# Robot vacuum cleaner that also damp-mops

**Who and why**
- Households with hard floors, rugs and pets, who want daily cleaning without attending to it.
- A mid-priced product, 50,000 a year.

**Targets**
- Body passes between chair legs 380 mm apart and under furniture 105 mm high, and turns on the spot.
- Dry mass at most 3.5 kg.
- Holds at least 300 ml of dust and 250 ml of water, 0.4 kg together.
- Suction at least 3,500 Pa at the fan.
- Floor speed at least 0.25 m/s.
- Runs 3 hours on a charge at its quietest setting. Rated 45 W, 14.76 V.
- Crosses door thresholds up to 20 mm.

**Behaviour**
- Maps rooms and finds its way in the dark.
- Stops at stairs.
- Notices contact ahead, on either flank, and when it drives under something too low.
- Never drips while parked.
- The owner empties dust, refills water and clears hair from the main brush without tools.
- Plain top with no controls in sight.

**Must fit**
- Our existing dock: 20 V on two contacts, 84 mm apart, that touch the robot under its nose; infrared homing beacon.
- Household appliance safety, IEC 60335-1 and 60335-2-2.

**The maker**
- A contract moulder and assembler of small appliances.
- Tools that open straight are preferred; each side-moving section must earn its place.
- Assembly is by hand, with ordinary powered screwdrivers.

The designer's answer:

## What the brief loads onto the machine

Full, the robot weighs 3.09 + 0.4 = 3.49 kg, or 34 N. I take a 10° ramp with carpet drag of a tenth of the weight as the hard driving case: 34 × (0.174 + 0.1) = 9.3 N of push. Dust and water come and go, so balance must hold both full and empty. Height is the scarcest dimension: brush, air path, battery and navigation share 105 mm.

## Layout

| Choice | Taken | Alternative | Why it loses |
|---|---|---|---|
| Outline | Round, 345 mm, wheels on the centre line | Square nose | At 345 mm wide, its corners could lie only 80 mm ahead of the axle in a 380 mm turning circle; the battery alone reaches 102 mm |
| Navigation | Lidar in a 65 mm turret, 18 mm above the top | Camera | Blind in the dark |
| Battery | Ahead of the roller | Behind it | Moving 390 g back by 167 mm shifts the balance 19 mm to the rear, and takes the bin's place |
| Wheel gears | Outboard of the wheel | Inboard | Two 15.5 mm cases would leave 174 mm of the 205 mm between the wells; the brush deck needs 195 mm |

The roller lies on the wheels' axle line. Bin and tank form one drawer at the rear. With it full, the centre of mass is estimated at 7 mm behind the axle, so a small tail roller, 0.5 mm off the floor, takes 34 × 7/158 = 1.5 N. A caster carries the nose when the robot is dry.

## Wheels that follow the floor

Each wheel hangs on an arm that swings 30° about its own motor, a drop of 55.2 × sin 30° = 27.6 mm. The tension spring is to pull 18 N with the arm up; at a 30 mm lever that gives 18 × 30/55.2 = 10 N at the wheel. The rest of the weight goes through the arm's upper stop. A switch trips near the end of the drop, so a lifted robot stops.

| Axis | Needed | Available |
|---|---|---|
| Wheels, 68 mm | 9.3 N × 34 mm / 2 = 0.16 N m each | 0.2 N m rated, 0.8 peak |
| Roller, 1,300 rpm | about 0.05 N m, 6.8 W, to be tested on carpet | 0.05 N m rated, 0.23 peak |
| Fan, 30,000 rpm | 3,500 Pa | 4,000 Pa |

Three spur stages give 56:1, so 4,600 rpm becomes 82 rpm and 0.29 m/s. The motor driver limits current to 0.7 A, which spares the teeth. The axle runs in two ball bearings; the inner one takes about 27 N from the weight, far below its static rating of over 500 N.

The fan's 48 mm impeller has a tip speed of 75 m/s. At 0.6 ρu² that makes 4.1 kPa, which is why it must spin so fast.

## Brush, air and hair

The 40 × 160 mm roller rides in a floating deck, hinged 50 mm ahead, that moves 8.3° in all. A silicone bellows joins it to the bin. The roller's drive is a tapered square in a socket, so it swings out at one end. Pinching two latches frees the guard; the idle end's bearing block then pulls off, and felt rings keep hair from the bearings. One side brush sweeps about 28 mm beyond the body on the front diagonal.

## Water that stays in the tank

A wick would keep wetting the cloth in the dock. A pump feeds five jets instead, and its outlet opens only at 3 kPa. A full tank stands 57 mm above the jets, 0.56 kPa, so it can't drain at rest.

## Feeling contact

The front bumper covers just over half the circle and moves 3 mm against two springs. It slides back from a blow ahead and swings about a nose peg from a blow on a flank, so each side's switch speaks for itself. At full travel it lands on chassis and upper shell, not on the switches. Furniture between 77 and 95 mm high would trap the turret; its guard therefore rocks back 1.2° and works a switch.

## Materials and tools

At 50,000 a year, moulds pay for almost every plastic piece. Beyond the slides named below, others form openings that cross the pull, such as the bin's ports, the brush shell's spout and the fan duct's mouth.

| Pieces | Material | Process and what it asks |
|---|---|---|
| Chassis, upper shell, top panel, battery cover | PC-ABS V0 | Moulded; the chassis has slides only for the vents and the bin bay's mouth and ports, and the shell's hatches lean 3.5° and need none |
| Rear lid, bumper, turret guard | PC-ABS | Moulded; the bumper's openings and the guard's slit need slides |
| Bumper strip, turret ring, wheel hoods, wheels, tail bracket, brush shell and guard, roller core, fan duct, mop plate | ABS | Moulded, mostly with 0.75° draft |
| Bin with its lids and fascia, front window, bezels | PC | Moulded, polished except the fascia |
| Gear cases, brush gearbox, their covers, caster fork | PA6-GF30 | Moulded, for stiff seats |
| Caster and tail rollers, roller cap, deck clamps, bin latch | Acetal | Moulded; they slide or turn on their neighbours |
| Side brush | TPU | Moulded, then drilled for its tufts |
| Gears | Acetal against PA6 | Moulded; unlike plastics mesh |
| Motor pinions | Brass | Turned and hobbed, pressed on |
| Tyres | TPE | Moulded over the wheels |
| Blades, exhaust duct; bellows, plug | EPDM; silicone | Pressed |
| Felts; foams; cloth; scraper, bin flap, channel cover | Felt; foam; fabric; EPDM | Die-cut |
| Turret cap; charging pads | Aluminium; brass | Stamped |
| Springs; caster stem | Steel | Coiled; cold-formed |
| Main board, infrared board | FR4 | Etched, populated and reflowed |

The upper shell's eight screws pass through slots that are 1.2 mm longer along the radius, because the two shells shrink unequally.

Battery cover, upper shell and the top panel, which closes the hatches over the main board's plugs, enclose the battery and boards as the chassis does. Plain ABS or PC-ABS could feed a fire there, so all three share its V0 grade, at a higher material price.

Bought: motors, fan, pump, lidar, battery, bearings, sensors, switches, filter, bristles, magnets and screws.

## Boards and leads

The main board lies over the battery, with plugs along its edges. Leads cross the brush area through notches in a dust wall. The brush motor has its own plug series, so it fits no other socket. The lidar and rear switches plug in through two hatches under the top panel, after the shell is closed.

## Assembly and service

1. Build wheel arms, brush deck, caster, bin and bumper as units. Powered screwdrivers do for all screws; the bin's welded tank lid and fascia need a welder, and the motor pinions a press.
2. Fit caster, tail roller, pads, cliff sensors and pump to the chassis; then wheels, side gearmotor, brush deck, fan and boards.
3. Slide in the bin, screw on the upper shell from below, and plug in its leads.
4. Add bumper and strip, battery and cover, roller, guard, side brush, mop and top panels.

The owner draws the bin out by its latch, and lifts a magnetic rear lid to reach filler, main switch and start button. The battery is behind four screws.

## Check against the brief

| Target | Verdict |
|---|---|
| 380 mm between legs, turning on the spot | Met: 345 mm body; the soft side brush reaches 202 mm from the centre and touches the legs in a turn |
| 105 mm high | Met: 95 mm |
| 3.5 kg dry | Met: 3.09 kg |
| 300 ml dust | Met: 132 × 68 × 42 mm, less the filter's side, about 345 ml |
| 250 ml water, 0.4 kg in all | Met: 7,200 mm² × 42 mm, about 300 ml; the tail roller carries the shift |
| 3,500 Pa | Met at full speed on 14.4 V: fan rated 4,000 Pa. On the pack's lowest 12 V it may give only 4,000 × (12/14.4)² = 2,800 Pa, unless its supplier shows speed in reserve or winds it faster. Slowed to keep to 45 W, it may have nothing to spare: to be tested |
| 0.25 m/s | Met at 14.4 V: 0.29 m/s. Missed at 12 V: 0.29 × 12/14.4 = 0.24 m/s, so the wheel motors or their gears must be made a little faster |
| 45 W, 14.76 V | Voltage met. Power to be tested: with the fan at full speed the drives' 2.9 A is 43 W and the lidar takes 2 W; pump and boards come on top. So the controller slows the fan, at most down to 3,500 Pa: 25 × (3,500/4,000)^1.5 = 20.5 W, which frees 4.5 W for them but uses up the suction margin. The pump takes 2 W of that, which makes 43 + 2 - 4.5 + 2 = 42.5 W; whether the boards keep to the other 2.5 W must be measured |
| 3 hours, quietest | To be tested: 73 Wh allows 24 W, and wheels and brushes at rated load take 1.2 A, 18 W; about 6 W is left for fan, lidar, pump and boards. Lidar and pump can take 4 W of it, which hardly leaves any for the fan, so the quiet setting must slow the brushes too, or the pack must grow. Full power lasts 1.6 hours |
| 20 mm thresholds | Missed if square: the bumper strip is 16 mm up. Ramped ones are to be tested. Square ones would take a higher nose and larger wheels and caster, so a new layout, which the model below doesn't have: does the buyer need them? That question holds up its release |
| Dark, contact | To be tested |
| Stairs | To be tested: the front sensors lead the caster's contact by 21 mm, 72 ms at full speed, but by only 9 mm just after reversing or being set down, until the caster swings round. Until then the controller makes it creep, at a speed to be set from its measured stopping distance |
| No dripping | To be tested: the tank can't drain, at 0.56 against 3 kPa, but channel and cloth stay wet after a run |
| Tool-free care | Met for bin, water and main brush; the side brush has a screw |
| Plain top | Met: main switch and start button lie under the rear lid |
| Dock | Contacts met: pads 84 mm apart, with a charger specified for 20 V; homing to be tested |
| Safety standards | To be tested |
| Mid price | Not costed |

Weak spots that stay open:
- The mop plate's nose at 11 mm and the battery cover at 11.5 mm limit square strips, so a new layout must raise both, and the side brush's soft hub hangs lower still.
- No sensor watches for stairs when reversing, so the controller lets it back only over floor it has just crossed. Once lifted or switched off, it doesn't back at all until it has driven forward, except out of the dock, which the instructions tell the owner to place well away from stairs. That leans on the owner, so a cliff sensor at the tail, which isn't in the model yet, must be added.
- The main switch is under the lid, so there is no quick stop outside. Instead, the controller takes a press on the turret's switch as a stop for both brushes, and only a second press straight after it as one for the wheels, fan and pump, so that it can still back out from under furniture. Whether the safety standards allow that has to be settled with the test house.
- Closed cases and shielded bearings are the wheel gears' only seals. If wet grit gets past them in tests, sealed bearings of the same size must replace them.

design.py (build123d, millimetres) builds the pieces and their assembly, and ends with product, the parts list, where each made piece names the folder of its shop programs. Its other words: bodies: what moves as one, the first standing still; joins: how the copies of a body hold; joints: a tree, each at 0 in the pose drawn; stops: copies that meet at the end of a range; couples: gears, screws, belts and cables; followers: pushed along until they touch; rolls: how it runs on the floor; springs: their two ends; cables: drawn only; order: each copy with the way it comes from, and how far; show: about six seconds of the product at work; along: threaded on before the wire is fixed; bends: pressed aside as the other moves; yearly: how many are made in a year; spec: the ratings, loads, sizes and flows of such a product; drives: what moves each axis; tools: tool points with their payload. Part 1 of 4:

FILE: design.py
"""Lidar vacuum and mop robot, 345 x 95 mm. The front is toward -y, the robot's right toward -x."""
from functools import cache
from math import acos, asin, atan2, cos, degrees, hypot, radians, sin, sqrt, tan

from build123d import *


# ---------------------------------------------------------------- mouldings and screws
WALL, SKIN = 2, 2.5  # inner mouldings, outer shells
DRAFT = 0.75
LEAN = tan(radians(DRAFT))
VESTIGE = 0.5  # the room that the stub of a gate needs
SHUT_OFF = 3.5  # the lean of an opening's edges, where the mould's halves shut on each other
CORNER_R, GEAR_CORNER_R, ROOT_R = 1, 0.8, 0.6  # inside corners: of walls, of walls beside gears, of ribs and bosses
SIDES = (1, -1)  # left, right
BOSS, PILOT, CLEAR = 5.8, 2.3, 3.2  # for ST2.9 thread-forming screws
SMALL_BOSS, SMALL_PILOT, SMALL_CLEAR = 4.6, 1.75, 2.5  # for ST2.2
SUNK_HEAD, SMALL_SUNK_HEAD = 5.6, 4.2  # their countersinks, for ISO 7050
HOOK_W, HOOK_T, BARB = 10, 1.5, 0.7
PINCH_T, PINCH_GAP = (1.3, 2.2), 4.4  # a pinch latch's hook and finger leg, and the room between them

# ---------------------------------------------------------------- body
BELLY, FLOOR, LEDGE = 13.5, 16, 18.5  # underside, top of the floor, underside of the front ledge
BELLY_R = 153.5
SPLIT = 68  # where chassis and upper shell meet
TOP, HEIGHT = 77, 95
PANEL, DECK = TOP - SKIN, TOP - 2 * SKIN  # undersides of the top panels and of the upper shell
NOSE_R, TAIL_R, STEP_Y = 163.5, 171, 18  # the body behind the bumper, its rear half, and the step between them
PANEL_R, PANEL_FLAT_R, SEAM_Y, SEAM = 160, 155, 91, 0.8
PRY_Y = 30
TOWERS = [(s * x, y) for x, y in ((96, -118), (14, -45), (155, 32), (102.2, 121)) for s in SIDES]
TOWER_TOP, TOWER_SLOT = 62, 1.2  # the towers' sockets and holes are that much longer toward the centre, as the shells shrink unequally
LOW_WALLS = [((34, 56.5), -35), ((-103.5, -67), -35), ((-92, -69), 35), ((69, 92), 35)]
FLOOR_RIBS = [((70.2, -70), (104, -70)), ((21, -122), (21, -104.5)), ((56, -144), (56, -104.5)), ((28, -62.5), (28, -35))]
WALL_RIBS = [(NOSE_R, a) for a in (-32, -18, 18, 32, 46, 56)] + [(TAIL_R, a) for a in (110, 121, 130)]
DECK_RIBS = [(-115, 115, -104, -102.6), (-100, 100, -58, -56.6), (-72, 72, 86, 87.4), (-72, 72, 112, 113.4), *[(x - 0.7, x + 0.7, -146, -57) for x in (-42, 0, 42)]]
PANEL_MAGNETS = [(s * x, y) for x, y in ((92, -88), (105, 55)) for s in SIDES]
LID_MAGNETS = [(s * 62, 122) for s in SIDES]
MAGNET_D, MAGNET_H, MAGNET_SEAT = 6, 3, 6.1
MAGNET_Z = PANEL - MAGNET_H
SWITCH_AT, BUTTON_AT, TRAY_Z = (103, 101), (83.5, 101), 68  # under the rear lid

# ---------------------------------------------------------------- turret
TURRET_Y, TURRET_R, CAP_CHAMFER, CAP_T = 28, 32.5, 2, 0.5
GUARD_TOP = HEIGHT - CAP_T - 0.05
SLIT = (78, 87)
POST_W, POST_ANGLE = 3.2, 45  # the first of three posts, from the front toward the left
POST_R, HEAD_R = 28, 26.5  # the posts' inner edge, and the head that spins inside them
COLLAR_R, RING_R = 36.5, (37.3, 40.5)
TURRET_HOLE_R = 38.6
GUARD_Z, RING_Z, GUARD_TILT = 70.8, 72.9, 1.2  # the guard rocks back on two trunnions under the ring
ROCKER_Y, ROCKER_X, ROCKER_D = -22.5, (28.2, 31.3, 37), 4  # from the turret's axis; a trunnion's root, shoulder and end
RING_SCREWS = [(36, -28.5), (-36, -28.5), (17, 41)]
PADDLE_W, PADDLE_END, PADDLE_FLOOR = 16, 52, 65.7  # the guard's tail, over its spring and switch
TURRET_SPRING, TURRET_SPRING_AT, TURRET_SWITCH_AT, DETECTOR = (5.6, 0.4), (4, 45.5), (-4, 45.5), (4, 6, 3)
LIDAR_Z, LIDAR_DECK = 64.5, 68.6
LIDAR_LUGS = [(s * x, y) for x, y in ((24, -44), (42, 2)) for s in SIDES]  # from the turret's axis
LIDAR_MOTOR_Y = -48

# ---------------------------------------------------------------- bumper
BUMPER_R, BUMPER_Z, BUMPER_END, BUMPER_LEAN = 172, 18, 13, tan(radians(1))
BUMPER_CREASE, BUMPER_INNER_R, BUMPER_LIP_Z, BUMPER_TRAVEL = 71, 163.5, 74.5, 3
WINDOW_W, WINDOW_H, WINDOW_R, WINDOW_Z, BEZEL = 100, 33, 5, 45, 2.6
EYE_Y, EYE_W, EYE_H, EYE_Z, EYE_ANGLE, EYE_RIM = -107, 42, 24, 53, -51, 1  # the wall sensor's opening on the right
SEAM_ANGLE, SLOT_ANGLE, SLOT_W, SLOT_TOP = 39.5, 62.5, 5, 53
LIP_R, LIP_TOP, LIP_END = 173.3, 23, 38.3
STRIP_SCREWS = [(r, s * a) for r, a in ((168.6, 4), (168.6, 29), (168, 68)) for s in SIDES]  # radius, angle
STRIP_BOSS_TOP = 26
PUSH_X, CUP_Z, FINGER_Z = 66, 50, 64.5  # spring cups and switch fingers
CUP_FLOOR, CUP_MOUTH, SEAT_Y, FINGER_X = -153.5, -140, -136, 67
PEG_X, PEG_Y, PEG_D, PEG_TOP = 88, -129, 5, 20.9  # two pegs hold the bumper against its springs
PEG_ROOM = 1.8  # beside and behind them, so that they take no blow
BUMPER_STOP_X, BUMPER_STOP_Z = (52, 78), (68.5, 70)  # a ledge over each finger passes a blow on to the upper shell
NOSE_PEG_Y, NOSE_PEG_D = -161.6, 4  # a third, at the nose, lets it swing to either side
BUMPER_SWING = degrees(asin(BUMPER_TRAVEL / 2 / PEG_X))
RUNNER_X, RUNNER_Y, RUNNER_Z, RUNNER_TOP = 161, 4, 71.5, 73.6  # where the bumper's ends ride on the upper shell

# ---------------------------------------------------------------- drive wheels
WHEEL_D, WHEEL_W, TRACK, RIM_D, TREADS = 68, 16, 232, 60, 24
AXLE_Z = WHEEL_D / 2
CASE_X = TRACK / 2 + WHEEL_W / 2 + 1  # the gear case's face toward the wheel
WHEEL_STAGES = ((12, 44, 0.5), (12, 48, 0.6), (12, 46, 0.8))  # pinion, wheel, module
SHIFT, PINION_W, WHEEL_SHAFT, BRUSH_SHAFT = 0.3, 4.2, 2, 2.3
FIRST_X, SECOND_X, ARM = (sum((a + b) * m / 2 for a, b, m in WHEEL_STAGES[:n]) for n in (1, 2, 3))
PIVOT_Y, DROP = -ARM, 30
CASE_R, CASE_RIM, CASE_TOP = (14.5, 22.2), 13.5, 15.5
CASE_SCREWS = [(20, 14.4), (20, -14.4), (ARM + 22.6, 0)]
WHEEL_MOTOR_D, WHEEL_MOTOR_L, WHEEL_MOTOR_HOLES = 24.4, 30.8, [(0, 8.5), (0, -8.5)]  # RF-370 face
COLLAR_D, TRUNNION_D, STOP_PEG, STOP_PEG_D = 28.5, 8, (24, 8), 6
HORN_R, HORN_ANGLE = 31, 105
HORN = (HORN_R * cos(radians(HORN_ANGLE)), HORN_R * sin(radians(HORN_ANGLE)))
TRIP_R, TRIP_D, TRIP_END = 28, 3, 7  # the finger on the horn that works the lift switch
TRIP = (TRIP_R * cos(radians(HORN_ANGLE)), TRIP_R * sin(radians(HORN_ANGLE)))
HEX, HUB_END, STUB_END = 8, -12, 13.9
FIRST_TEETH, SECOND_TEETH, AXLE_TEETH = (4.6, 8), (8.6, 12.6), (2.6, 8.1)  # the large wheels' faces
WHEEL_SPRING, BUMPER_SPRING, LATCH_SPRING = (7, 0.8), (6.4, 0.45), (6, 0.6)  # outside, wire
WELL = (102.6, 145.4, -73, 37.6)
CRADLE_X = (119, 122)
HOOD_ROOF = 57
HOOD_SCREWS = [(129.4, -78.3), (150.8, 14), (97.2, 28)]
SPRING_X, SPRING_Z, ANCHOR_Y = CASE_X + CASE_RIM + 1, AXLE_Z + HORN[1], 24
LIFT_SWITCH_AT, LIFT_SEAT = (129, -39.2), HOOD_ROOF + WALL  # it lies on the hood, and switches after 25 of the wheel's 27.6 mm of drop
SWITCH_SIZE, SWITCH_HOLES, LEVER_PIVOT, LEVER_L = (12.8, 5.8, 6.5), (3.25, 1.6), (-5.4, 0, 7.2), 11.4  # D2F microswitch
LEVER_FREE, LEVER_HELD, LEVER_HOME = 21, 16, -2  # the lever's angle: free, on the bumper's finger at rest, pressed home; it switches at 6
FIRST_GATE_R, GEAR_GATE_R = 2.5, 3.2  # the gates on the hubs' ends, of the first gear and of the larger clusters
PIN_PLAY, PIN_SEAT = 0.04, 0.7  # the gears' pins are captive in blind seats, on floors that thick

# ---------------------------------------------------------------- caster and tail roller
CASTER_Y, TRAIL, CASTER_D, CASTER_W, FORK_R = -132, 6, 20, 16, 20
FORK_Z, FORK_TOP, CASTER_BOSS_TOP, STEM_D, STEM_Z = 6.5, 30, 42, 5, 21.5
FORK_RAMP, STEM_KEY = 20, (3, 4.5)  # the slope that meets thresholds; the groove that the fork is moulded into
STEM_GROOVE_D, STEM_GROOVE = 4, (CASTER_BOSS_TOP + 0.2 - STEM_Z, CASTER_BOSS_TOP + 0.95 - STEM_Z)  # for an E-clip DIN 6799 4
TAIL_ROLLER_Y, TAIL_ROLLER_D, TAIL_ROLLER_W, TAIL_ROLLER_Z = 158, 10, 11.6, 5.5  # it carries the tail when the tank is full
SKID_X, SKID_Z, SKID_RAMP, TAIL_SCREWS, TAIL_GATE_AT = (6.3, 8.8), 2, 27, [(s * 7.5, 150) for s in SIDES], (0, 144)

# ---------------------------------------------------------------- brush deck, from the roller's axis
ROLLER_D, ROLLER_L, SLEEVE_D, CORE_D, TWIST = 40, 160, 23, 20.4, 40
ROLLER_Z = ROLLER_D / 2
SHELL_R, SHELL_X, SKIRT = 23.5, 84, -16
DECK_PIVOT, DECK_ARM_X, DECK_DROP, DECK_LIFT, CLAMP_Z, CLAMP_SCREW_X = -50, 62, 2, 6.3, 25, 11
SPOUT_W, SPOUT_H, SPOUT_Z, SPOUT_Y, SPOUT_RIB = 64, 17, 11, 27, 0.8
CUFF_Y, FOLD, FOLD_DEPTH, FOLD_T = (23.7, 25.5), 5.2, 4.5, 1.1
BELLOWS_REACH, BELLOWS_FLARE = 0.3, (2.8, 1.95)  # the bellows' free lip: beyond the bin's front, and beyond the spout, outside and inside
BRUSH_STAGE = (14, 36, 0.8)  # twice
BRUSH_STEP = (BRUSH_STAGE[0] + BRUSH_STAGE[1]) * BRUSH_STAGE[2] / 2
GEARBOX_TILT, GEARBOX_RIM, CLUSTER_TEETH, ROLLER_TEETH = 33, 12.5, (8, 12), (2.6, 7.5)
GEARBOX_LUGS = [(-26.2, 0), (9.5, 25)]  # y, z
GEARBOX_SCREWS = [(34, 16.6), (34, -16.6), (2, -19)]
BRUSH_MOTOR_D, BRUSH_MOTOR_L, BRUSH_MOTOR_HOLES = 27.7, 38, [(0, 8), (0, -8)]  # RS-385 face
SQUARE, SQUARE_TAPER, SOCKET, END_CAP = 7, 6, (-2.9, 2.7), 16  # the drive socket: across flats at its mouth, taper, mouth and floor
END_CAP_CHAMFER = 0.5
RAMP_FOOT, RAMP_TIP, RAMP_ANGLE = -22, -46, 22  # the guard's nose, from the floor up to the belly
GUARD_BARS, GUARD_CATCH, GUARD_HOOKS = 27, 1.05, [(s * x, way) for x, way in ((35, -1), (55, 1)) for s in SIDES]

# ---------------------------------------------------------------- side brush
SIDE_AT, SIDE_MOTOR = (-112, -87), (24, -13)
SIDE_LUGS, SIDE_LUG_Z = [(-15, -2), (6, -20), (22, 7)], 26
SIDE_ARM, SIDE_HEADING, TUFT_L, TUFT_SWEEP, TUFT_DROOP, TUFT_BEND, TUFT_Z = 28, 154, 40, 62, 18, 7.2, 9.4

# ---------------------------------------------------------------- bin, tank and air path
BIN_Y, BIN_HALF, WEDGE, TANK_Y, TANK_HALF, BIN_R = 42, 63, 8, 113, 91, 168.2
BIN_Z, BIN_RIM, BIN_TOP, BIN_WALL = 16.1, 60.2, 63.6, 1.8
LID_Z, GASKET_T, CATCH_MAGNETS, CATCH_Z = BIN_TOP - WALL, 2, [(s * 5.5, 119.5) for s in SIDES], BIN_RIM + WALL
BIN_WAIST = BIN_HALF + (TANK_Y - BIN_Y) * tan(radians(WEDGE))
BAY_GAP, BAY_WALL, BAY_Y, BAY_CORNER_R, BIN_CORNER_R = 0.5, 2.6, 40, 1.5, 1.5
INLET_W, INLET_H, INLET_Z = 60, 13, ROLLER_Z + SPOUT_Z
OUTLET_S, OUTLET_W, OUTLET_H, OUTLET_Z = 36, 36, 11, 25.5  # in the bin's right wall: along it, long, high, height
FILTER_X, FILTER_T, FILTER_L, FILTER_LANDS = 5.5, 8, 62, (1.3, 68.5)
FILTER_Y, FILTER_Z, FILTER_SEAL = (sum(FILTER_LANDS) - FILTER_L) / 2, BIN_Z + BIN_WALL + 2.7, (6, 4)
HINGE_Y, HINGE_Z, KNUCKLE_X, LID_OPEN, BIN_OUT = 37.8, BIN_RIM, 20, 271, 230
LATCH_W, LATCH_H, LATCH_Y, LATCH_Z, LATCH_TRAVEL, LATCH_SEAT = 26, 23, 162.5, 33, 3, 19
LATCH_FRONT, LATCH_REAR, LATCH_LIP, CATCH_Y = 154, 167.9, 3, 168.6
LATCH_SPRING_L = LATCH_Z - LATCH_SEAT - 0.08
FILL_AT, FILL_D = (-30, 136), 16
BIN_GATE_Y, GATE_GROOVE_W = TANK_Y + 0.4, 7  # the sprue under the bin, and its way in the bay's floor
FAN_AT, FAN_Z, FAN_LUGS, FAN_EYE = (-109, 77), 37, [(-1, 36), (30, -29)], 30
FAN_MOUTH = (-34, -24, 20, 16)  # x, y, width, height
DUCT_R, DUCT_GAP, DUCT_TOP, FOAM_T = 24, 2, FAN_Z - 2, 3
VENT_ANGLE, VENTS, VENT_PITCH, VENT_W, PLENUM = -109, 9, 4, 22, (26, 38)

# ---------------------------------------------------------------- water and mop
WATER_X, WATER_Z, PUMP_AT, PUMP_PORT, PUMP_LUG, DRIP_AT = 82.5, 23, (108, 68), 4.5, 13, (128.5, 80)
TUBE_D, BARB_D, TUBE_TURN, FITTING_HOLE = 4.4, 2.8, 62, 5.1
MOP_Y, MOP_R, MOP_Z, MOP_HOOK, MOP_CATCH, TAPE_AT = 50, 160, 3, (135.5, 69.5), FLOOR + 0.05, (70, 112)
CLOTH_T, TAPE, HEM, HEM_AT = 4, (25, 46, 0.5), (288, 10), (0, 57)  # two patches of tape, and a strip along the leading edge
MOP_NOSE, MOP_MAGNET_AT, MOP_MAGNET_Z, MOP_NOTCH = (39.5, 11), (0, 128), 11.3, (21, 141)
CHANNEL_W, CHANNEL_TOP, CHANNEL_COVER_T, JETS, JET_PITCH, JET_D = 3, 10, 1.5, 5, 55, 1

# ---------------------------------------------------------------- battery, boards and sensors
BATTERY, BATTERY_Y, BATTERY_ROOF, BATTERY_LEAD_X = (135, 38, 38), -83.5, 51.7, 0
CHASE_W, CHASE_DEPTH, CHASE_TOP = 13, 9, 40  # the way of the pack's lead and plug, up the bay's rear wall
COVER_SCREWS = [(s * x, y) for x, y in ((36, -108), (36, -59)) for s in SIDES]
BOARD_HALF, BOARD_FRONT, BOARD_BACK, BOARD_Z, BOARD_T = 73, -139, -64, 60, 1.6
BOARD_SCREWS = [(s * 54, y) for y in (-100, -80) for s in SIDES]
BUMP_SWITCH_X, BUMP_SWITCH_Y = PUSH_X - 4.6, -129.1
FINGER_TIP = BUMP_SWITCH_Y - LEVER_PIVOT[2] - LEVER_L * sin(radians(LEVER_HELD)) - 0.15  # it switches at two thirds of the bumper's travel, and has travel left at the stop
PLUGS = {  # on the main board: edge, place along it, JST series, poles
    "battery": ("rear", 8, "VH", 3), "main switch": ("rear", 31, "VH", 2), "button": ("rear", 22.5, "GH", 2), "lidar": ("rear", -30, "GH", 6),
    "turret": ("rear", -18, "GH", 2), "fan": ("rear", -45, "PH", 4), "pump": ("rear", 40, "PH", 2), "brush motor": ("rear", 49, "XH", 2), "left wheel": ("rear", 61, "PH", 6), "right wheel": ("rear", -61, "PH", 6),
    "left lift": ("left", -79, "GH", 2), "left side cliff": ("left", -88, "GH", 3), "speaker": ("left", -104, "GH", 2), "left front cliff": ("left", -119, "GH", 3),
    "right lift": ("right", -79, "GH", 2), "right side cliff": ("right", -88, "GH", 3), "wall sensor": ("right", -98.5, "GH", 4), "side motor": ("right", -108.5, "PH", 2),
    "right front cliff": ("right", -119, "GH", 3), "charge": ("front", 30, "PH", 2), "infrared": ("front", -31, "GH", 7)}
DUST_WALL_Y, DUST_WALL_TOP, CABLE_WAYS = 35, 62, ((-55, -49), (-36, -21), (19.5, 32.4))
IR_W, IR_H, IR_Y, IR_Z = 84, 16, -147, 40
CLIFFS = [(s * x, y, turn) for x, y, turn in ((31, -147, 0), (152.4, -20, 90)) for s in SIDES]  # the front pair leads the caster by 21 mm
CLIFF_L, CLIFF_W, CLIFF_Z = 17, 8, 22
WALL_SENSOR_W, WALL_SENSOR_Z = 22, 44
PAD_AT, PAD_L, PAD_W, PAD_T, TAB_W, TAB_L = (42, -127), 22, 16, 0.5, 6, 2.5
SPEAKER_AT, SPEAKER_D = (98, -93), 28


# ================================================================ sketches and features
def both(points):
    """Points of the left side with their mirror images."""
    return [(s * x, y) for s in SIDES for x, y in points]


def bearing_at(r, angle):
    """The point at that radius, that many degrees from the front toward the left."""
    return r * sin(radians(angle)), -r * cos(radians(angle))


def rect(x0, x1, y0, y1, r=0):
    with BuildSketch() as sketch:
        with Locations(((x0 + x1) / 2, (y0 + y1) / 2)):
            if r:
                RectangleRounded(abs(x1 - x0), abs(y1 - y0), r)
            else:
                Rectangle(abs(x1 - x0), abs(y1 - y0))
    return sketch.sketch


def plate(w, h, r=0, at=(0, 0)):
    return rect(at[0] - w / 2, at[0] + w / 2, at[1] - h / 2, at[1] + h / 2, r)


def discs(d, *points):
    with BuildSketch() as sketch:
        with Locations(*(points or [(0, 0)])):
            Circle(d / 2)
    return sketch.sketch


def ring(outer, inner, *points):
    return discs(outer, *points) - discs(inner, *points)


def outline(*points):
    turn = sum(a[0] * b[1] - a[1] * b[0] for a, b in zip(points, points[1:] + points[:1]))
    with BuildSketch() as sketch:
        Polygon(*(points if turn > 0 else points[::-1]), align=None)
    return sketch.sketch


def polygon(flats, sides, turn=0):
    with BuildSketch() as sketch:
        RegularPolygon(flats / 2, sides, major_radius=False, rotation=turn)
    return sketch.sketch


def link(a, b):
    """Two circles (x, y, radius) and the tangents between them."""
    way, spread = atan2(b[1] - a[1], b[0] - a[0]), acos((a[2] - b[2]) / hypot(b[0] - a[0], b[1] - a[1]))
    on = lambda c, angle: (c[0] + c[2] * cos(angle), c[1] + c[2] * sin(angle))
    with BuildSketch() as sketch:
        with BuildLine():
            ThreePointArc(on(a, way + spread), on(a, way + radians(180)), on(a, way - spread))
            Line(on(a, way - spread), on(b, way - spread))
            ThreePointArc(on(b, way - spread), on(b, way), on(b, way + spread))
            Line(on(b, way + spread), on(a, way + spread))
        make_face()
    return sketch.sketch


def radial_slots(d, more, points):
    """Slots of that width, longer by more, that point at the axis."""
    with BuildSketch() as sketch:
        for x, y in points:
            with Locations((x, y)):
                SlotOverall(d + more, d, rotation=degrees(atan2(y, x)))
    return sketch.sketch


def eased(sketch, outside, inside=0):
    """The sketch with a radius on its outside corners, and another on its inside ones."""
    face = sketch.face()
    for r, way in ((outside, 1), (inside, -1)):
        edges = face.outer_wire().order_edges()
        corners = [b @ 0 for a, b in zip(edges[-1:] + edges, edges) if way * (a % 1).cross(b % 0).dot(face.normal_at()) > 0.1]
        if r and corners:
            face = face.fillet_2d(r, [face.vertices().sort_by_distance(corner)[0] for corner in corners])
    return Sketch([face])


def fan(first, last, reach=400):
    """A wedge from the axis, between two angles from the front."""
    return outline((0, 0), *(bearing_at(reach, first + (last - first) * k / 3) for k in range(4)))


def teeth(count, module, shift, gap_first=False):
    """A spur gear of 20 degrees with 0.12 module of backlash to the pair; a tooth, or a gap, lies on +x."""
    pitch, pressure = count * module / 2, radians(20)
    base, root, tip = pitch * cos(pressure), pitch - (1.25 - shift) * module, pitch + (1 + shift) * module
    involute = lambda r: sqrt(max((r / base) ** 2 - 1, 0)) - acos(min(base / r, 1))
    half = lambda r: (radians(90) + 2 * shift * tan(pressure) - 0.06) / count + involute(pitch) - involute(r)
    foot, edges = max(base, root), []
    for k in range(count):
        middle = radians(360) * (k + gap_first / 2) / count
        on = lambda r, side, ahead=0: Vector(r, 0).rotate(Axis.Z, degrees(middle + side * half(r) + ahead * radians(360) / count))
        flank = (foot, foot + 0.4 * (tip - foot), tip)
        edges += [Edge.make_three_point_arc(*(on(r, side) for r in flank)) for side in SIDES]
        edges += [Edge.make_line(on(tip, -1), on(tip, 1)), Edge.make_line(on(root, 1), on(root, -1, 1))]
        edges += [Edge.make_line(on(root, side), on(foot, side)) for side in SIDES if foot > root + 0.001]
    face = Face(Wire.combine(edges)[0])
    return Sketch([face if face.normal_at().Z > 0 else -face])


def prism(sketch, start, end, draft=DRAFT, on=Plane.XY):
    """The sketch extruded from start to end along the plane's normal. It narrows on its way by the draft, or widens if that is negative."""
    solids, way = [], on.z_dir * (end - start)
    for face in sketch.faces():
        solid = Solid.extrude(on.offset(start) * face, way)
        if draft:
            walls = [f for f in solid.faces() if abs(f.normal_at().dot(on.z_dir)) < 0.5]
            solid = solid.draft(walls, Plane(on.offset(start).origin, z_dir=way), draft)
        solids.append(solid)
    return Part(solids)


def pad(sketch, start, end, draft=DRAFT, on=Plane.XY, within=None):
    solid = prism(sketch, start, end, draft, on)
    add(solid & within if within else solid)


def pocket(sketch, start, end, draft=DRAFT, on=Plane.XY, within=None):
    solid = prism(sketch, start, end, draft, on)
    add(solid & within if within else solid, mode=Mode.SUBTRACT)


def holes(d, points, start, end, on=Plane.XY):
    """Straight holes, for the short ones that need no draft."""
    pocket(discs(d, *points), start, end, 0, on)


def edges_at(shape, z):
    return shape.edges().filter_by(lambda edge: all(abs((edge @ t).Z - z) < 0.001 for t in (0, 0.5, 1)))


def upright(edges, high=30):
    return edges.filter_by(lambda edge: abs((edge @ 1 - edge @ 0).Z) > high)


def rounded(shape, r, z):
    """The shape with its edges at that height rounded."""
    return Part([solid.fillet(r, edges_at(solid, z)) for solid in shape.solids()])


def rooted(shape, r, z):
    """The shape with a fillet all round, where it stands on a floor at that height or hangs from it."""
    solids = []
    for solid in shape.solids():
        floor = prism(plate(500, 500), z, z - 3 if solid.center().Z > z else z + 3, 0)
        joined = (floor + solid).solid()
        solids += (joined.fillet(r, [edge for edge in edges_at(joined, z) if edge.length < 500]) - floor).solids()
    return Part(solids)


def stand(sketch, top, floor, r=ROOT_R, within=None):
    """Walls, ribs or bosses that have the sketch's size at their top, and widen by the draft to a fillet at their root."""
    solid = prism(sketch, top, floor - 1 if top > floor else floor + 1, -DRAFT)
    solid = rooted(solid, r, floor) if r else solid
    add(solid & within if within else solid)


def turned(*profile):
    """The profile (radius, z) revolved about the z axis. Its seam lies at the rear."""
    with BuildPart() as body:
        revolve(Plane.YZ * outline(*profile), Axis.Z)
    return body.part


def bosses(points, foot, top, d=BOSS, pilot=PILOT, floor=None, within=None, r=ROOT_R):
    """Screw bosses from foot to top, each with a cored pilot hole and a lead-in, and a fillet of r at its root."""
    way = 1 if top > foot else -1
    stand(discs(d, *points), top, foot, r, within)
    floor = foot if floor is None else floor
    taper = abs(top - floor) * tan(radians(0.55))
    with Locations(*points):
        add(turned((0, floor), (pilot / 2 - taper, floor), (pilot / 2, top - way * 0.4), (pilot / 2 + 0.4, top), (0, top)), mode=Mode.SUBTRACT)


def hook_window(under, catch, release=BARB):
    """What the steel takes that forms a snap hook's barb through the plate."""
    foot = under - 1
    side = outline(((catch - foot) * LEAN, foot), (0, catch), (-BARB, catch + release), (-2.6, catch + release), (-2.6 - (catch + release - foot) * tan(radians(SHUT_OFF)), foot))
    return prism(side, -HOOK_W, HOOK_W, 0, Plane.YZ) & hook_width(under, catch)


def hook_head(catch, release):
    """A barb toward -y. It goes in on a ramp of 20 degrees; its underside rises by release, and holds fast if that is 0."""
    return [(0.55, catch + 4.6), (-BARB, catch + BARB + 0.5), (-BARB, catch + release), (0, catch)]


def hook_width(under, catch):
    return prism(plate(HOOK_W + 0.4, 20), under - 1, catch + 6, SHUT_OFF)


def snap_hook(under, catch, release=BARB):
    """A snap hook that rises from a plate."""
    tip, lean = catch + 4.6, (catch + 4.6 - under) * LEAN
    side = outline((0, under + 0.5), (HOOK_T + lean, under + 0.5), (HOOK_T, tip), *hook_head(catch, release))
    add(prism(side, -HOOK_W, HOOK_W, 0, Plane.YZ) & hook_width(under, catch))
    add(hook_window(under, catch, release), mode=Mode.SUBTRACT)


def under_slope(x0, x1, foot, tip):
    """The steel under a nose that rises toward the front, from its foot to its tip (y, z). The steel's front and ends lean."""
    lean = (tip[1] - foot[1]) * tan(radians(SHUT_OFF))
    with BuildPart() as steel:
        ConvexPolyhedron([corner for x, out in ((x0, -lean), (x1, lean)) for corner in ((x, *foot), (x, *tip), (x + out, tip[0] - lean, foot[1]))])
    return steel.part


def pinch_gap(under, catch, side):
    """The room between a pinch latch's two legs, drawn out to that side."""
    gap, edge = rect(PINCH_T[0], PINCH_T[0] + PINCH_GAP, under, catch + 1.5), side * HOOK_W / 2
    return (prism(gap, edge, -edge - side, DRAFT, Plane.YZ) + prism(gap, edge, side * 100, 0, Plane.YZ)) & prism(plate(300, 40), under + WALL, catch + 2, 0)


def pinch_latch(under, catch, side):
    """A hook with a square barb, and a second leg that hangs from its top: pinching the bead at that leg's foot by 2 mm, with 5 N, swings the barb clear."""
    foot, tip, leg, back = under + WALL, catch + 4.6, PINCH_T[0] + PINCH_GAP, sum(PINCH_T) + PINCH_GAP
    section = outline((0, foot), (leg, foot), (leg, under), (back + 0.9, under), (back + 0.9, foot), (back + (tip - foot) * LEAN, foot + 1), (back, tip), *hook_head(catch, 0))
    add((prism(section, -HOOK_W, HOOK_W, 0, Plane.YZ) & hook_width(under, catch)) - pinch_gap(under, catch, side))
    add(hook_window(under, catch, 0), mode=Mode.SUBTRACT)


ALONG_Y = Plane.XZ  # sketches in (x, z); a depth d lies at y = -d
ALONG_X = Plane.YZ  # sketches in (y, z); a depth d lies at x = d


# ================================================================ chassis
def wall_r(r, z):
    """The radius at height z of a chassis wall that has r at the split."""
    return r - (SPLIT - z) * LEAN


def wedge_frame():
    """On the bin's right wall: y runs along it to the rear, x into the bin."""
    return Location((-BIN_HALF, BIN_Y, 0), (0, 0, WEDGE))


def tee(gap, front, rear=200):
    """The bin's plan, a wedge in front and the wider tank behind, with a gap at its sides."""
    left = [(BIN_HALF + gap + (front - BIN_Y) * tan(radians(WEDGE)), front), (BIN_WAIST + gap * (1 - tan(radians(WEDGE))), TANK_Y - gap), (TANK_HALF + gap, TANK_Y - gap), (TANK_HALF + gap, rear)]
    return outline(*left, *[(-x, y) for x, y in left[::-1]])


@cache
def chassis_skin():
    nose = turned((0, BELLY), (BELLY_R, BELLY), (BELLY_R + 2.5, LEDGE), (wall_r(NOSE_R, LEDGE), LEDGE), (NOSE_R, SPLIT), (0, SPLIT))
    tail = turned((0, BELLY), (TAIL_R - 4.5, BELLY), (wall_r(TAIL_R, BUMPER_Z), BUMPER_Z), (TAIL_R, SPLIT), (0, SPLIT))
    return nose + (tail & prism(rect(-200, 200, STEP_Y, 200), SPLIT, 0))


def chassis_room():
    shelf = LEDGE + WALL
    nose = turned((0, FLOOR), (BELLY_R - 1.2, FLOOR), (BELLY_R + 1.3, shelf), (wall_r(NOSE_R, shelf) - SKIN, shelf), (NOSE_R - SKIN, SPLIT), (0, SPLIT))
    tail = turned((0, FLOOR), (TAIL_R - 5.6, FLOOR), (wall_r(TAIL_R, 19) - SKIN, 19), (TAIL_R - SKIN, SPLIT), (0, SPLIT))
    nose = nose.fillet(CORNER_R, [*edges_at(nose, FLOOR), edges_at(nose, shelf).sort_by(SortBy.LENGTH)[-1]])
    half = tail & prism(rect(-200, 200, STEP_Y + SKIN, 200), SPLIT, 0)
    half = half.fillet(CORNER_R, upright(half.edges()).sort_by(Axis.Y)[:2])
    return nose + (half & rounded(rounded(tail, CORNER_R, FLOOR), CORNER_R, 19))


def wall_rib(r, angle):
    """The top of a rib on the wall of that radius, with its fillets and a bit of the wall."""
    wall = ring(2 * r + 2, 2 * (wall_r(r, TOWER_TOP) - SKIN)) & plate(6, 20, 0, (0, -r))
    return (Rot(0, 0, angle) * eased(link((0, 9 - r, 0.7), (0, -r, 0.7)) + wall, 0, 2 * ROOT_R)).face()


def battery_plan(wall=0):
    return plate(BATTERY[0] + 2 + 2 * wall, BATTERY[1] + 1 + 2 * wall, 2 + wall, (0, BATTERY_Y))


def chase_plan(wall=0):
    rear = BATTERY_Y + BATTERY[1] / 2 + 0.5
    return rect(BATTERY_LEAD_X - CHASE_W / 2 - wall, BATTERY_LEAD_X + CHASE_W / 2 + wall, rear - 3, rear + CHASE_DEPTH + wall, CORNER_R + wall)


def battery_bay():
    return rounded(prism(battery_plan(), BATTERY_ROOF, BELLY - 1, -DRAFT), CORNER_R, BATTERY_ROOF) + prism(chase_plan(), CHASE_TOP, BELLY - 1, -DRAFT)


def lead_way():
    """Through it the pack's lead leaves the bay's roof."""
    return prism(plate(15, 10, 0, (BATTERY_LEAD_X, BATTERY_Y + BATTERY[1] / 2)), CHASE_TOP, BOARD_Z, -SHUT_OFF)


def peg_ways(r):
    """Where the bumper's two pegs travel, that wide to each side."""
    return Sketch([link((s * PEG_X, PEG_Y, r), (s * PEG_X, PEG_Y + BUMPER_TRAVEL, r)).face() for s in SIDES])


def bin_bay():
    return rounded(prism(eased(tee(BAY_GAP, BAY_Y), BAY_CORNER_R, BAY_CORNER_R + BAY_WALL), FLOOR, SPLIT + 1, -DRAFT), CORNER_R, FLOOR)


def chassis_notches():
    """Open from above: the front window, the ways of the bumper's cups and the wall sensor's seat."""
    up = lambda sketch, z: prism(sketch, z, SPLIT + 1, -SHUT_OFF)
    return [up(rect(-IR_W / 2 + 4, IR_W / 2 - 4, -170, -153), IR_Z - 4),
            *[up(plate(11.1, 15, 0, (s * PUSH_X, -149.5)), CUP_Z - 5.15) for s in SIDES],
            up(Rot(0, 0, EYE_ANGLE) * plate(WALL_SENSOR_W + 0.1, 10, 0, (0, -NOSE_R)), WALL_SENSOR_Z)]


def vent_slots():
    middle = FAN_Z + FAN_MOUTH[3] / 2
    slots = [plate(VENT_W, 2.2, 1, (FAN_AT[1] + FAN_MOUTH[1] + 1, middle + (k - (VENTS - 1) / 2) * VENT_PITCH)) for k in range(VENTS)]
    return prism(Sketch([s.face() for s in slots]), -150, -200, 0, ALONG_X)


def spigot_hole():
    return prism(discs(FITTING_HOLE, (WATER_X, WATER_Z)), -(TANK_Y - BAY_GAP - BAY_WALL - 0.2), -200, 0, ALONG_Y)


def bellows_hole():
    return prism(plate(SPOUT_W + 2.1, SPOUT_H + 2.1, 5.05, (0, INLET_Z)), -(BAY_Y - BAY_WALL - 0.2), -200, 0, ALONG_Y)


def swung(point, angle):
    """Where a point of a wheel arm lies, as (y, z), when the arm has dropped by that angle."""
    c, s = cos(radians(angle)), sin(radians(angle))
    return PIVOT_Y + point[0] * c + point[1] * s, AXLE_Z - point[0] * s + point[1] * c


def arm_seats(side):
    """Half in the chassis and half in the hood: the motor's way, the two bearings of the arm and the slot of its stop peg."""
    pivot, (up_y, up_z), (_, down_z) = (PIVOT_Y, AXLE_Z), swung(STOP_PEG, 0), swung(STOP_PEG, DROP)
    slot = outline(*[(up_y + 0.5 + s * w, z) for s in SIDES for w, z in ((4.3, down_z - STOP_PEG_D / 2), (5, AXLE_Z), (4.3, up_z + STOP_PEG_D / 2))[::s]])
    across = lambda sketch, x0, x1: prism(sketch, side * x0, side * x1, 0, ALONG_X)
    return [across(discs(WHEEL_MOTOR_D + 2, pivot), WELL[0] - 1, WELL[0] + 3), across(discs(COLLAR_D + 0.3, pivot), CRADLE_X[0] - 1, CRADLE_X[1] + 1),
            across(discs(TRUNNION_D + 0.3, pivot), WELL[1] - 3, WELL[1] + 1), across(slot, WELL[1] - 3, WELL[1] + 1)]


def well_plan(side, inset=0):
    return rect(side * (WELL[0] + inset), side * (WELL[1] - inset), WELL[2] + inset, WELL[3] - inset, 7 - inset)


def duct_plan(inset=0):
    """The fan's inlet duct: round under the fan, and flat where it meets the bin."""
    x, y = FAN_AT
    return link((x, y, DUCT_R - inset), (x + 60, y + 60 * tan(radians(WEDGE)) - 5.5, DUCT_R - inset)) & wedge_frame() * rect(-100, -DUCT_GAP - inset, -50, 120)


def around(origin, points):
    return [(origin[0] + x, origin[1] + y) for x, y in points]


def cliff_places():
    return [Location((x, y, 0), (0, 0, turn)) for x, y, turn in CLIFFS]


def make_chassis():
    skin, root = chassis_skin(), FLOOR - 1
    with BuildPart() as chassis:
        add(skin)
        add(chassis_room(), mode=Mode.SUBTRACT)
        # ribs on the wall
        pad(Sketch([wall_rib(*rib) for rib in WALL_RIBS]), TOWER_TOP, root, -DRAFT, within=skin)
        # bin bay, with openings for the lid's hinge, the fan duct, the water spigot and the bellows
        walls = eased(tee(BAY_GAP + BAY_WALL, BAY_Y - BAY_WALL), BAY_CORNER_R + BAY_WALL, BAY_CORNER_R)
        add(rooted(prism(walls, root, BIN_TOP), CORNER_R, FLOOR) & skin)
        pad(Sketch([rect(s * (TANK_HALF + 1), s * (TANK_HALF + 9), 136.8, 146).face() for s in SIDES]), root, BIN_TOP, within=skin)
        add([bin_bay(), *chassis_notches()], mode=Mode.SUBTRACT)
        pocket(plate(2 * KNUCKLE_X + 12, 8, 0, (0, BAY_Y - 1)), HINGE_Z - 3.4, SPLIT, -DRAFT)
        pocket(wedge_frame() * plate(8, 2 * DUCT_R + 5, 0, (-2, OUTLET_S)), FLOOR, SPLIT, -DRAFT)
        add([spigot_hole(), bellows_hole()], mode=Mode.SUBTRACT)
        # a groove in which the stub of the bin's sprue runs clear
        pocket(link((0, BIN_GATE_Y, GATE_GROOVE_W / 2), (0, TAIL_R, GATE_GROOVE_W / 2)), FLOOR - VESTIGE, FLOOR + 0.5, -45)
        # the lip that locates the fan duct
        pad(duct_plan(WALL + 0.15) - duct_plan(WALL + 1.6), root, FLOOR + 2, 0)
        # battery bay, open below, with the board's posts on its roof
        add(rooted(rounded(prism(battery_plan(WALL), BATTERY_ROOF + WALL, root, -DRAFT), CORNER_R + WALL, BATTERY_ROOF + WALL), CORNER_R, FLOOR))
        stand(chase_plan(WALL), CHASE_TOP, FLOOR, CORNER_R)
        bosses(BOARD_SCREWS, BATTERY_ROOF + WALL, BOARD_Z, SMALL_BOSS, SMALL_PILOT, r=0)
        add(rooted(prism(discs(BOSS + 0.4, *COVER_SCREWS), root, FLOOR + 8), ROOT_R, FLOOR))
        add(battery_bay(), mode=Mode.SUBTRACT)
        pocket(discs(PILOT, *COVER_SCREWS), BELLY, FLOOR + 6.5)
        add(lead_way(), mode=Mode.SUBTRACT)
        # caster well
        well = lambda wall, foot: rounded(prism(discs(2 * (FORK_R + 1.2 + wall), (0, CASTER_Y)), FORK_TOP + wall, foot, -DRAFT), CORNER_R + wall, FORK_TOP + wall)
        add(rooted(well(WALL, root), CORNER_R, FLOOR) & skin)
        add(rooted(prism(discs(STEM_D + 4.4, (0, CASTER_Y)), FORK_TOP + 1, CASTER_BOSS_TOP), CORNER_R, FORK_TOP + WALL))
        add(well(0, BELLY - 1), mode=Mode.SUBTRACT)
        pocket(discs(STEM_D + 0.15, (0, CASTER_Y)), FORK_TOP, CASTER_BOSS_TOP, -0.55)
        # the tail bracket's screws, sunk under the bin, and room for its magnet and for the stub of its sprue
        countersinks(TAIL_SCREWS, FLOOR, 1, SMALL_SUNK_HEAD, SMALL_CLEAR, FLOOR - BELLY)
        holes(MAGNET_SEAT, [MOP_MAGNET_AT], BELLY, MOP_MAGNET_Z + MAGNET_H)
        holes(4, [TAIL_GATE_AT], BELLY, BELLY + VESTIGE)
        # blind slots for the bumper's pegs, and flats that leave room for its outer bosses
        pad(peg_ways(PEG_D / 2 + PEG_ROOM + 1.8) + plate(NOSE_PEG_D + 4.3, 10, 0, (0, NOSE_PEG_Y + 2.5)), PEG_TOP + 2.2, root, -DRAFT, within=skin)
        ways = peg_ways(PEG_D / 2 + PEG_ROOM) + [plate(PEG_D + 2 * PEG_ROOM, 10, 0, (s * PEG_X, PEG_Y - 5)) for s in SIDES]
        pocket(ways, LEDGE, BELLY - 1, -DRAFT)
        pocket(ways & Sketch([plate(PEG_D + 2 * PEG_ROOM, 20, 1.5, (s * PEG_X, PEG_Y - PEG_D / 2 + 10)).face() for s in SIDES]), LEDGE, PEG_TOP + 0.4, 0)
        pocket(rect(-NOSE_PEG_D / 2 - 0.15, NOSE_PEG_D / 2 + 0.15, -BUMPER_R, NOSE_PEG_Y + NOSE_PEG_D / 2 + BUMPER_TRAVEL + 0.3), LEDGE, PEG_TOP + 0.4, 0)
        for r, angle in STRIP_SCREWS[-2:]:
            pocket(Rot(0, 0, angle) * plate(34, 4, 0, (0, -r + 3.7)), STRIP_BOSS_TOP + 2, LEDGE, -DRAFT)
        for side in SIDES:
            # wheel well with the lower halves of the arm's bearings
            ties = [link((side * x, y, 0.8), (side * (WELL[0] + WELL[1]) / 2, y / 2, 0.8)) for x, y in HOOD_SCREWS]
            ties.append(rect(side * (WELL[1] - 5), side * (WELL[1] + 5), WELL[2] - 1.6, WELL[2] + 9))
            pad(well_plan(side) + ties - well_plan(side, WALL), AXLE_Z, root, -DRAFT, within=skin)
            stand(well_plan(side) - well_plan(side, WALL), AXLE_Z, FLOOR, CORNER_R, skin)
            stand(rect(side * CRADLE_X[0], side * CRADLE_X[1], WELL[2] + 1, PIVOT_Y + 12.4), AXLE_Z, FLOOR)
            add(arm_seats(side), mode=Mode.SUBTRACT)
            pocket(rect(side * (WELL[0] + 2.6), side * (WELL[1] - 2.6), PIVOT_Y + 13.2, WELL[3] - 2.6, 4.5) + rect(side * (CASE_X - 0.8), side * (WELL[1] - 2.6), PIVOT_Y - 2.6, 0, 4.5), FLOOR + 0.4, BELLY, 0)
            # saddles and rest of the brush deck's arms
            x = side * DECK_ARM_X
            stand(Sketch([plate(3, 12, 0, (x + s * 4, DECK_PIVOT)).face() for s in SIDES]), CLAMP_Z, FLOOR)
            add(prism(discs(4.3, (DECK_PIVOT, ROLLER_Z)) + outline(*[(DECK_PIVOT + s * w, z) for s in SIDES for w, z in ((2.15, ROLLER_Z), (2.4, CLAMP_Z))[::s]]), x - 6, x + 6, 0, ALONG_X), mode=Mode.SUBTRACT)
            pad(plate(6, 4, 0, (x, DECK_PIVOT + 15)), root, ROLLER_Z - 3 - 17 * tan(radians(DECK_DROP)), 0)
            # seat of the bumper's spring, which also bears the board's front edge
            stand(rect(side * PUSH_X - 6, side * PUSH_X + 6, SEAT_Y, SEAT_Y + 1.6) + plate(1.4, 5, 0, (side * PUSH_X, SEAT_Y + 3)), BOARD_Z, FLOOR, within=skin)
            # slotted post of the infrared board
            pad(plate(3.4, 5.4, 0, (side * (IR_W / 2 + 0.2), IR_Y - BOARD_T / 2)), IR_Z + 8, root, -DRAFT, within=skin)
            pocket(plate(6, BOARD_T - 0.08, 0, (side * (IR_W / 2 - 3), IR_Y - BOARD_T / 2)), IR_Z, IR_Z + 8, -DRAFT)
            # slots: mop hook, tabs of the charging pad
            pocket(rect(side * (MOP_HOOK[0] - 2.6), side * (MOP_HOOK[0] + 0.05), MOP_HOOK[1] - HOOK_W / 2 + 0.2, MOP_HOOK[1] + HOOK_W / 2 - 0.2), FLOOR, BELLY, 0)
            pocket(Sketch([plate(TAB_W + 0.3, 1.6, 0, (side * PAD_AT[0], PAD_AT[1] + s * (PAD_W / 2 + 1.3))).face() for s in SIDES]), FLOOR, BELLY, 0)
        # opening of the brush deck
        pinches = [plate(HOOK_W + 2, 10, 1, (x, 30.8)) for x, way in GUARD_HOOKS if way > 0]
        pocket(plate(2 * SHELL_X + 4, 64, 3) + rect(-SHELL_X - 13, 0, -16, 16, 3) + rect(0, WELL[0] - 1.4, -32, 21, 3) + pinches, FLOOR, BELLY, 0)
        # dust walls round that opening, with ways for the leads, and ribs
        stand(rect(-57, 34.6, -DUST_WALL_Y - 0.7, -DUST_WALL_Y + 0.7), DUST_WALL_TOP, FLOOR)
        pocket(Sketch([rect(x0, x1, -DUST_WALL_Y - 3, -DUST_WALL_Y + 3).face() for x0, x1 in CABLE_WAYS]), DUST_WALL_TOP - 8, DUST_WALL_TOP, -DRAFT)
        stand(Sketch([rect(*xs, y - 0.8, y + 0.8).face() for xs, y in LOW_WALLS]), AXLE_Z - 1, FLOOR)
        pad(Sketch([link((*a, 0.7), (*b, 0.7)).face() for rib in FLOOR_RIBS for a, b in zip(both(rib[:1]), both(rib[1:]))]), FLOOR + 5, root, -DRAFT, within=skin)
        # towers for the screws of the upper shell
        stand(discs(9.8, *TOWERS), TOWER_TOP + 1.5, FLOOR, within=skin)
        pocket(discs(6.8, *TOWERS), TOWER_TOP - WALL, BELLY - 1, -DRAFT)
        pocket(radial_slots(BOSS + 0.3, TOWER_SLOT, TOWERS), TOWER_TOP, TOWER_TOP + 2, 0)
        pocket(radial_slots(CLEAR, TOWER_SLOT, TOWERS), TOWER_TOP - WALL, TOWER_TOP, 0)
        # pockets of the cliff sensors
        cliffs = lambda more: Sketch([(place * plate(CLIFF_L + more, CLIFF_W + more)).face() for place in cliff_places()])
        stand(cliffs(2.8), CLIFF_Z + 3, FLOOR, within=skin)
        pocket(cliffs(0.2), CLIFF_Z, CLIFF_Z + 3, 0)
        pocket(cliffs(-2), CLIFF_Z, BELLY - 1, -DRAFT)
        # bosses: wheel hoods, deck clamps, side gearmotor, fan and pump
        bosses(both(HOOD_SCREWS), FLOOR, AXLE_Z, floor=LEDGE + WALL, within=skin)
        bosses(both([(DECK_ARM_X + s * CLAMP_SCREW_X, DECK_PIVOT) for s in SIDES]), FLOOR, CLAMP_Z)
        bosses(around(SIDE_AT, SIDE_LUGS), FLOOR, SIDE_LUG_Z, SMALL_BOSS, SMALL_PILOT, floor=LEDGE + WALL, within=skin)
        bosses(around(FAN_AT, FAN_LUGS), FLOOR, FAN_Z, floor=FLOOR + 2)
        bosses(around(PUMP_AT, both([(PUMP_LUG, 8)])), FLOOR, WATER_Z + 1, SMALL_BOSS, SMALL_PILOT)
        # speaker seat with its sound holes, the side brush's shaft and the drip hole
        pad(ring(SPEAKER_D + 3, SPEAKER_D + 0.2, SPEAKER_AT), root, FLOOR + 2.8, 0)
        holes(2.4, [SPEAKER_AT, *around(SPEAKER_AT, [bearing_at(7, a) for a in range(0, 360, 60)])], BELLY, FLOOR)
        holes(12, [SIDE_AT], BELLY, FLOOR)
        holes(FITTING_HOLE, [DRIP_AT], BELLY, FLOOR)
        add(vent_slots(), mode=Mode.SUBTRACT)
    return chassis.part


def countersinks(points, face, way, head, clear, depth):
    """Holes for countersunk screws, from a face that looks along z (way 1) or against it."""
    cone = (head - clear) / 2
    with Locations(*points):
        add(turned((0, face), (head / 2, face), (clear / 2, face - way * cone), (clear / 2, face - way * depth), (0, face - way * depth)), mode=Mode.SUBTRACT)

def make_battery_cover():
    """Its edges slope and its screws are sunk, so that a threshold slides under it."""
    front, rear = BATTERY_Y - 25, BATTERY_Y + 31
    with BuildPart() as cover:
        pad(rect(-73, 73, front, rear, 5) + discs(13, *[p for p in COVER_SCREWS if p[1] < BATTERY_Y]), BELLY, BELLY - WALL, 45)
        pad(Sketch([plate(1.2, 30, 0, (s * (BATTERY[0] / 2 + 0.75), BATTERY_Y)).face() for s in SIDES]), BELLY - 1, BELLY + 1.5, 0)
        countersinks(COVER_SCREWS, BELLY - WALL, -1, SUNK_HEAD, CLEAR, WALL)
    return cover.part


def make_charging_pad(tabs_bent=True):
    """A plated pad under the nose; its two tabs pass through the floor and are bent over inside."""
    t, y, h = PAD_T, PAD_W / 2 + 0.5, FLOOR - BELLY
    straight = h - t + radians(90) * (t + 0.38 * t) + TAB_L
    bend = lambda z, up: (ring(4 * t, 2 * t, (y, z)) & rect(y, y + 2 * t, z, z + up * 2 * t))
    tab = rect(y - 1, y, -t, 0) + bend(t, -1) + rect(y + t, y + 2 * t, t, h - t if tabs_bent else straight)
    if tabs_bent:
        tab += bend(h - t, 1) + rect(y - TAB_L, y, h, h + t)
    with BuildPart() as contact:
        pad(plate(PAD_L, PAD_W, 2), -t, 0, 0)
        with Locations(Rot(0, 0, 0), Rot(0, 0, 180)):
            pad(tab, -TAB_W / 2, TAB_W / 2, 0, ALONG_X)
    return contact.part


# ================================================================ upper shell and top
def ring_ears(more=0):
    """The turret ring's three ears, about the turret's axis; the front two cover the guard's trunnions."""
    roots = [(s * 33.5, ROCKER_Y) for s in SIDES] + [(0.8 * RING_SCREWS[2][0], 0.8 * RING_SCREWS[2][1])]
    return Sketch([link((*root, 4.6 + more), (*screw, 3.6 + more)).face() for root, screw in zip(roots, RING_SCREWS)])


def paddle_tray(wall=0):
    return rect(-PADDLE_W / 2 - 0.4 - wall, PADDLE_W / 2 + 0.4 + wall, COLLAR_R - 2, PADDLE_END + 0.5 + wall)


def turret_hole():
    """About the turret's axis, with room for the guard's two lugs."""
    return discs(2 * TURRET_HOLE_R) + plate(2 * ROCKER_X[1] + 0.4, 6.8, 0, (0, ROCKER_Y))


def turret_seats():
    """Open from above: the turret's hole, the trunnions' saddles, the paddle's stop, the floor under it, and the way of the switch's leads."""
    (_, shoulder, end), (x, y), r = ROCKER_X, TURRET_SWITCH_AT, ROCKER_D / 2 + 0.1
    up = lambda sketch, z: prism(sketch, z, PANEL + 1, -SHUT_OFF)
    saddle = prism(link((ROCKER_Y, GUARD_Z + 0.05, r), (ROCKER_Y, GUARD_Z + 10, r + 10 * sin(radians(SHUT_OFF)))), -end - 1, end + 1, 0, ALONG_X)
    saddles = [saddle & up(rect(s * (shoulder - 2), s * (end + 0.1), ROCKER_Y - 5, ROCKER_Y + 5), SPLIT) for s in SIDES]
    stop = GUARD_Z - (PADDLE_END - ROCKER_Y) * sin(radians(GUARD_TILT))
    floor = rect(-PADDLE_W / 2, PADDLE_W / 2, COLLAR_R - 1, PADDLE_END - 2.6) + rect(-PADDLE_W / 2 - 4, x, y - 3, y + 3)
    return Pos(0, TURRET_Y) * (prism(turret_hole(), RING_Z, PANEL + 1, 0) + [*saddles, up(paddle_tray(), stop), up(floor, PADDLE_FLOOR)])


def hatches():
    """Through them the battery, and all that hangs on the upper shell, are plugged in after it is closed."""
    return prism(Sketch([rect(s * 1.6, s * 39, BOARD_BACK - 17, BOARD_BACK + 13, 1).face() for s in SIDES]), SPLIT + 1, PANEL + 1, -SHUT_OFF)


def make_upper_shell():
    rear = lambda y: prism(rect(-200, 200, y, 200), SPLIT, HEIGHT)
    magnets = PANEL_MAGNETS + LID_MAGNETS
    tray = lambda wall: rect(BUTTON_AT[0] - 7.5 - wall, SWITCH_AT[0] + 11.2 + wall, SWITCH_AT[1] - 8.2 - wall, SWITCH_AT[1] + 8.2 + wall, 2 + wall)
    turret, (_, shoulder, end), rocker_y = Pos(0, TURRET_Y), ROCKER_X, TURRET_Y + ROCKER_Y
    with BuildPart() as shell:
        add(turned((0, SPLIT), (NOSE_R, SPLIT), (NOSE_R - 0.1, 71.5), (PANEL_R, 73.6), (PANEL_R - 0.1, PANEL), (0, PANEL)))
        # the rim of the rear half: a chamfer outside, a narrow crest, and a slope down to the panels
        add(turned((0, SPLIT), (TAIL_R, SPLIT), (TAIL_R - 0.1, 71.5), (168.2, 76.6), (166.4, 76.6), (162.6, PANEL), (0, PANEL)) & rear(STEP_Y))
        add(rounded(turned((0, SPLIT), (NOSE_R - WALL, SPLIT), (NOSE_R - WALL - 0.1, 70.2), (PANEL_R - 2, DECK), (0, DECK)), CORNER_R, 70.2), mode=Mode.SUBTRACT)
        add(rounded(turned((0, SPLIT), (TAIL_R - WALL, SPLIT), (TAIL_R - WALL - 0.1, 71), (167, 74.2), (163, DECK), (0, DECK)), CORNER_R, 74.2) & rear(STEP_Y + WALL), mode=Mode.SUBTRACT)
        pocket(Sketch([plate(3.4, 1.6, 0, (s * (sqrt(PANEL_R ** 2 - PRY_Y ** 2) + 1.2), PRY_Y)).face() for s in SIDES]), PANEL - 0.9, TOP, 0)
        # seats of the turret ring's ears, saddles of the guard's trunnions, and the tray of its paddle, spring and switch
        pad(turret * ring_ears(1.8), DECK + 1, RING_Z - 1.8, 0)
        pad(Sketch([rect(s * shoulder, s * (end + 2), rocker_y - 3.9, rocker_y + 3.9).face() for s in SIDES]), DECK, GUARD_Z - ROCKER_D / 2 - 1.8)
        pad(turret * discs(SMALL_BOSS, *RING_SCREWS), DECK, PANEL - 8.8)
        pad(turret * paddle_tray(1.8), DECK + 1, PADDLE_FLOOR - 1.5)
        add(turret_seats(), mode=Mode.SUBTRACT)
        pocket(turret * turret_hole(), RING_Z, TOWER_TOP, -DRAFT)
        gate_room = discs(5, (RING_SCREWS[2][0], RING_SCREWS[2][1] + 1.3 + VESTIGE))  # behind the rear ear, where the ring is gated
        pocket(turret * (ring_ears(0.2) + gate_room), RING_Z, PANEL, 0)
        pocket(turret * discs(SMALL_PILOT, *RING_SCREWS), RING_Z, PANEL - 8.8, 0.55)
        pad(turret * discs(TURRET_SPRING[0] - 1.2, TURRET_SPRING_AT), PADDLE_FLOOR, PADDLE_FLOOR + 1.5, 0)
        # bosses for the chassis towers and the lidar
        bosses(TOWERS, DECK, TOWER_TOP, floor=DECK + 0.5)
        bosses(around((0, TURRET_Y), LIDAR_LUGS), DECK, LIDAR_Z + WALL, floor=PANEL, r=0)
        # magnet cups, switch tray, hatch over the tank's plug and ribs that hold the bin down
        pad(discs(12.6, *magnets), DECK + 1, MAGNET_Z - 1.5)
        pad(discs(9, *magnets), MAGNET_Z - 1, MAGNET_Z - MAGNET_H - 1.2)
        holes(9.3, magnets, MAGNET_Z, PANEL)
        holes(MAGNET_SEAT, magnets, MAGNET_Z - MAGNET_H, MAGNET_Z)
        add(rooted(prism(tray(WALL), DECK + 1, TRAY_Z - WALL), CORNER_R, DECK))
        pocket(tray(0), PANEL, TRAY_Z)
        pocket(plate(19.2, 12.9, 0, SWITCH_AT) + discs(10.2, BUTTON_AT), TRAY_Z - WALL, TRAY_Z, 0)
        pocket(plate(44, 34, 8, (FILL_AT[0] + 6, FILL_AT[1] - 4)), DECK, PANEL, 0)
        add(rooted(prism(Sketch([rect(s * 50 - 0.7, s * 50 + 0.7, 72, 152).face() for s in SIDES]), DECK + 1, BIN_TOP + 0.3), ROOT_R, DECK))
        for rib in DECK_RIBS:
            pad(rect(*rib), DECK + 1, SPLIT + 1.4, 0)
        # two hatches over the main board's rear sockets, and a finger notch under the rear lid
        add(hatches(), mode=Mode.SUBTRACT)
        pocket(plate(24, 7, 2, (0, PANEL_R - 0.5)), PANEL - 1.2, TOP, 0)
        pad(rect(-8, 8, CATCH_Y + 0.05, TAIL_R - 1), SPLIT + 3.6, SPLIT, 0)  # the catch of the bin's latch
        # a septum between the two beacon receivers
        pad(rect(-0.85, 0.85, -PANEL_R + 0.5, IR_Y - BOARD_T - 0.6), DECK + 1, IR_Z + IR_H / 2)
        # ribs that keep the infrared board and the lift switches in their seats, and shelves for the bumper's ends
        for side in SIDES:
            pad(plate(1.6, 6, 0, (side * (IR_W / 2 - 3), IR_Y - BOARD_T / 2)), DECK + 1, IR_Z + IR_H + 0.2)
            pad(plate(8, 1.5, 0, (side * LIFT_SWITCH_AT[0], LIFT_SWITCH_AT[1] - 3.5)), DECK + 1, LIFT_SEAT + SWITCH_SIZE[1] + 0.2)
            shelf = lambda x0, x1, more=0: rect(side * x0, side * x1, RUNNER_Y - 3 - more, RUNNER_Y + 6 + more)
            pad(shelf(RUNNER_X - 5, RUNNER_X + 1.5, 1.6), DECK + 1, RUNNER_Z - WALL)
            pad(shelf(RUNNER_X + 1, RUNNER_X + 4.2), SPLIT, RUNNER_Z)
            pocket(shelf(RUNNER_X - 3.2, BUMPER_R) + rect(side * (RUNNER_X - 0.2), side * BUMPER_R, -35, RUNNER_Y), RUNNER_Z, PANEL, 0)
    return shell.part


def top_disc():
    return turned((0, PANEL), (PANEL_R, PANEL), (PANEL_R - 0.1, TOP - 1), (PANEL_R - 0.6, TOP - 0.6), (PANEL_FLAT_R, TOP), (0, TOP))
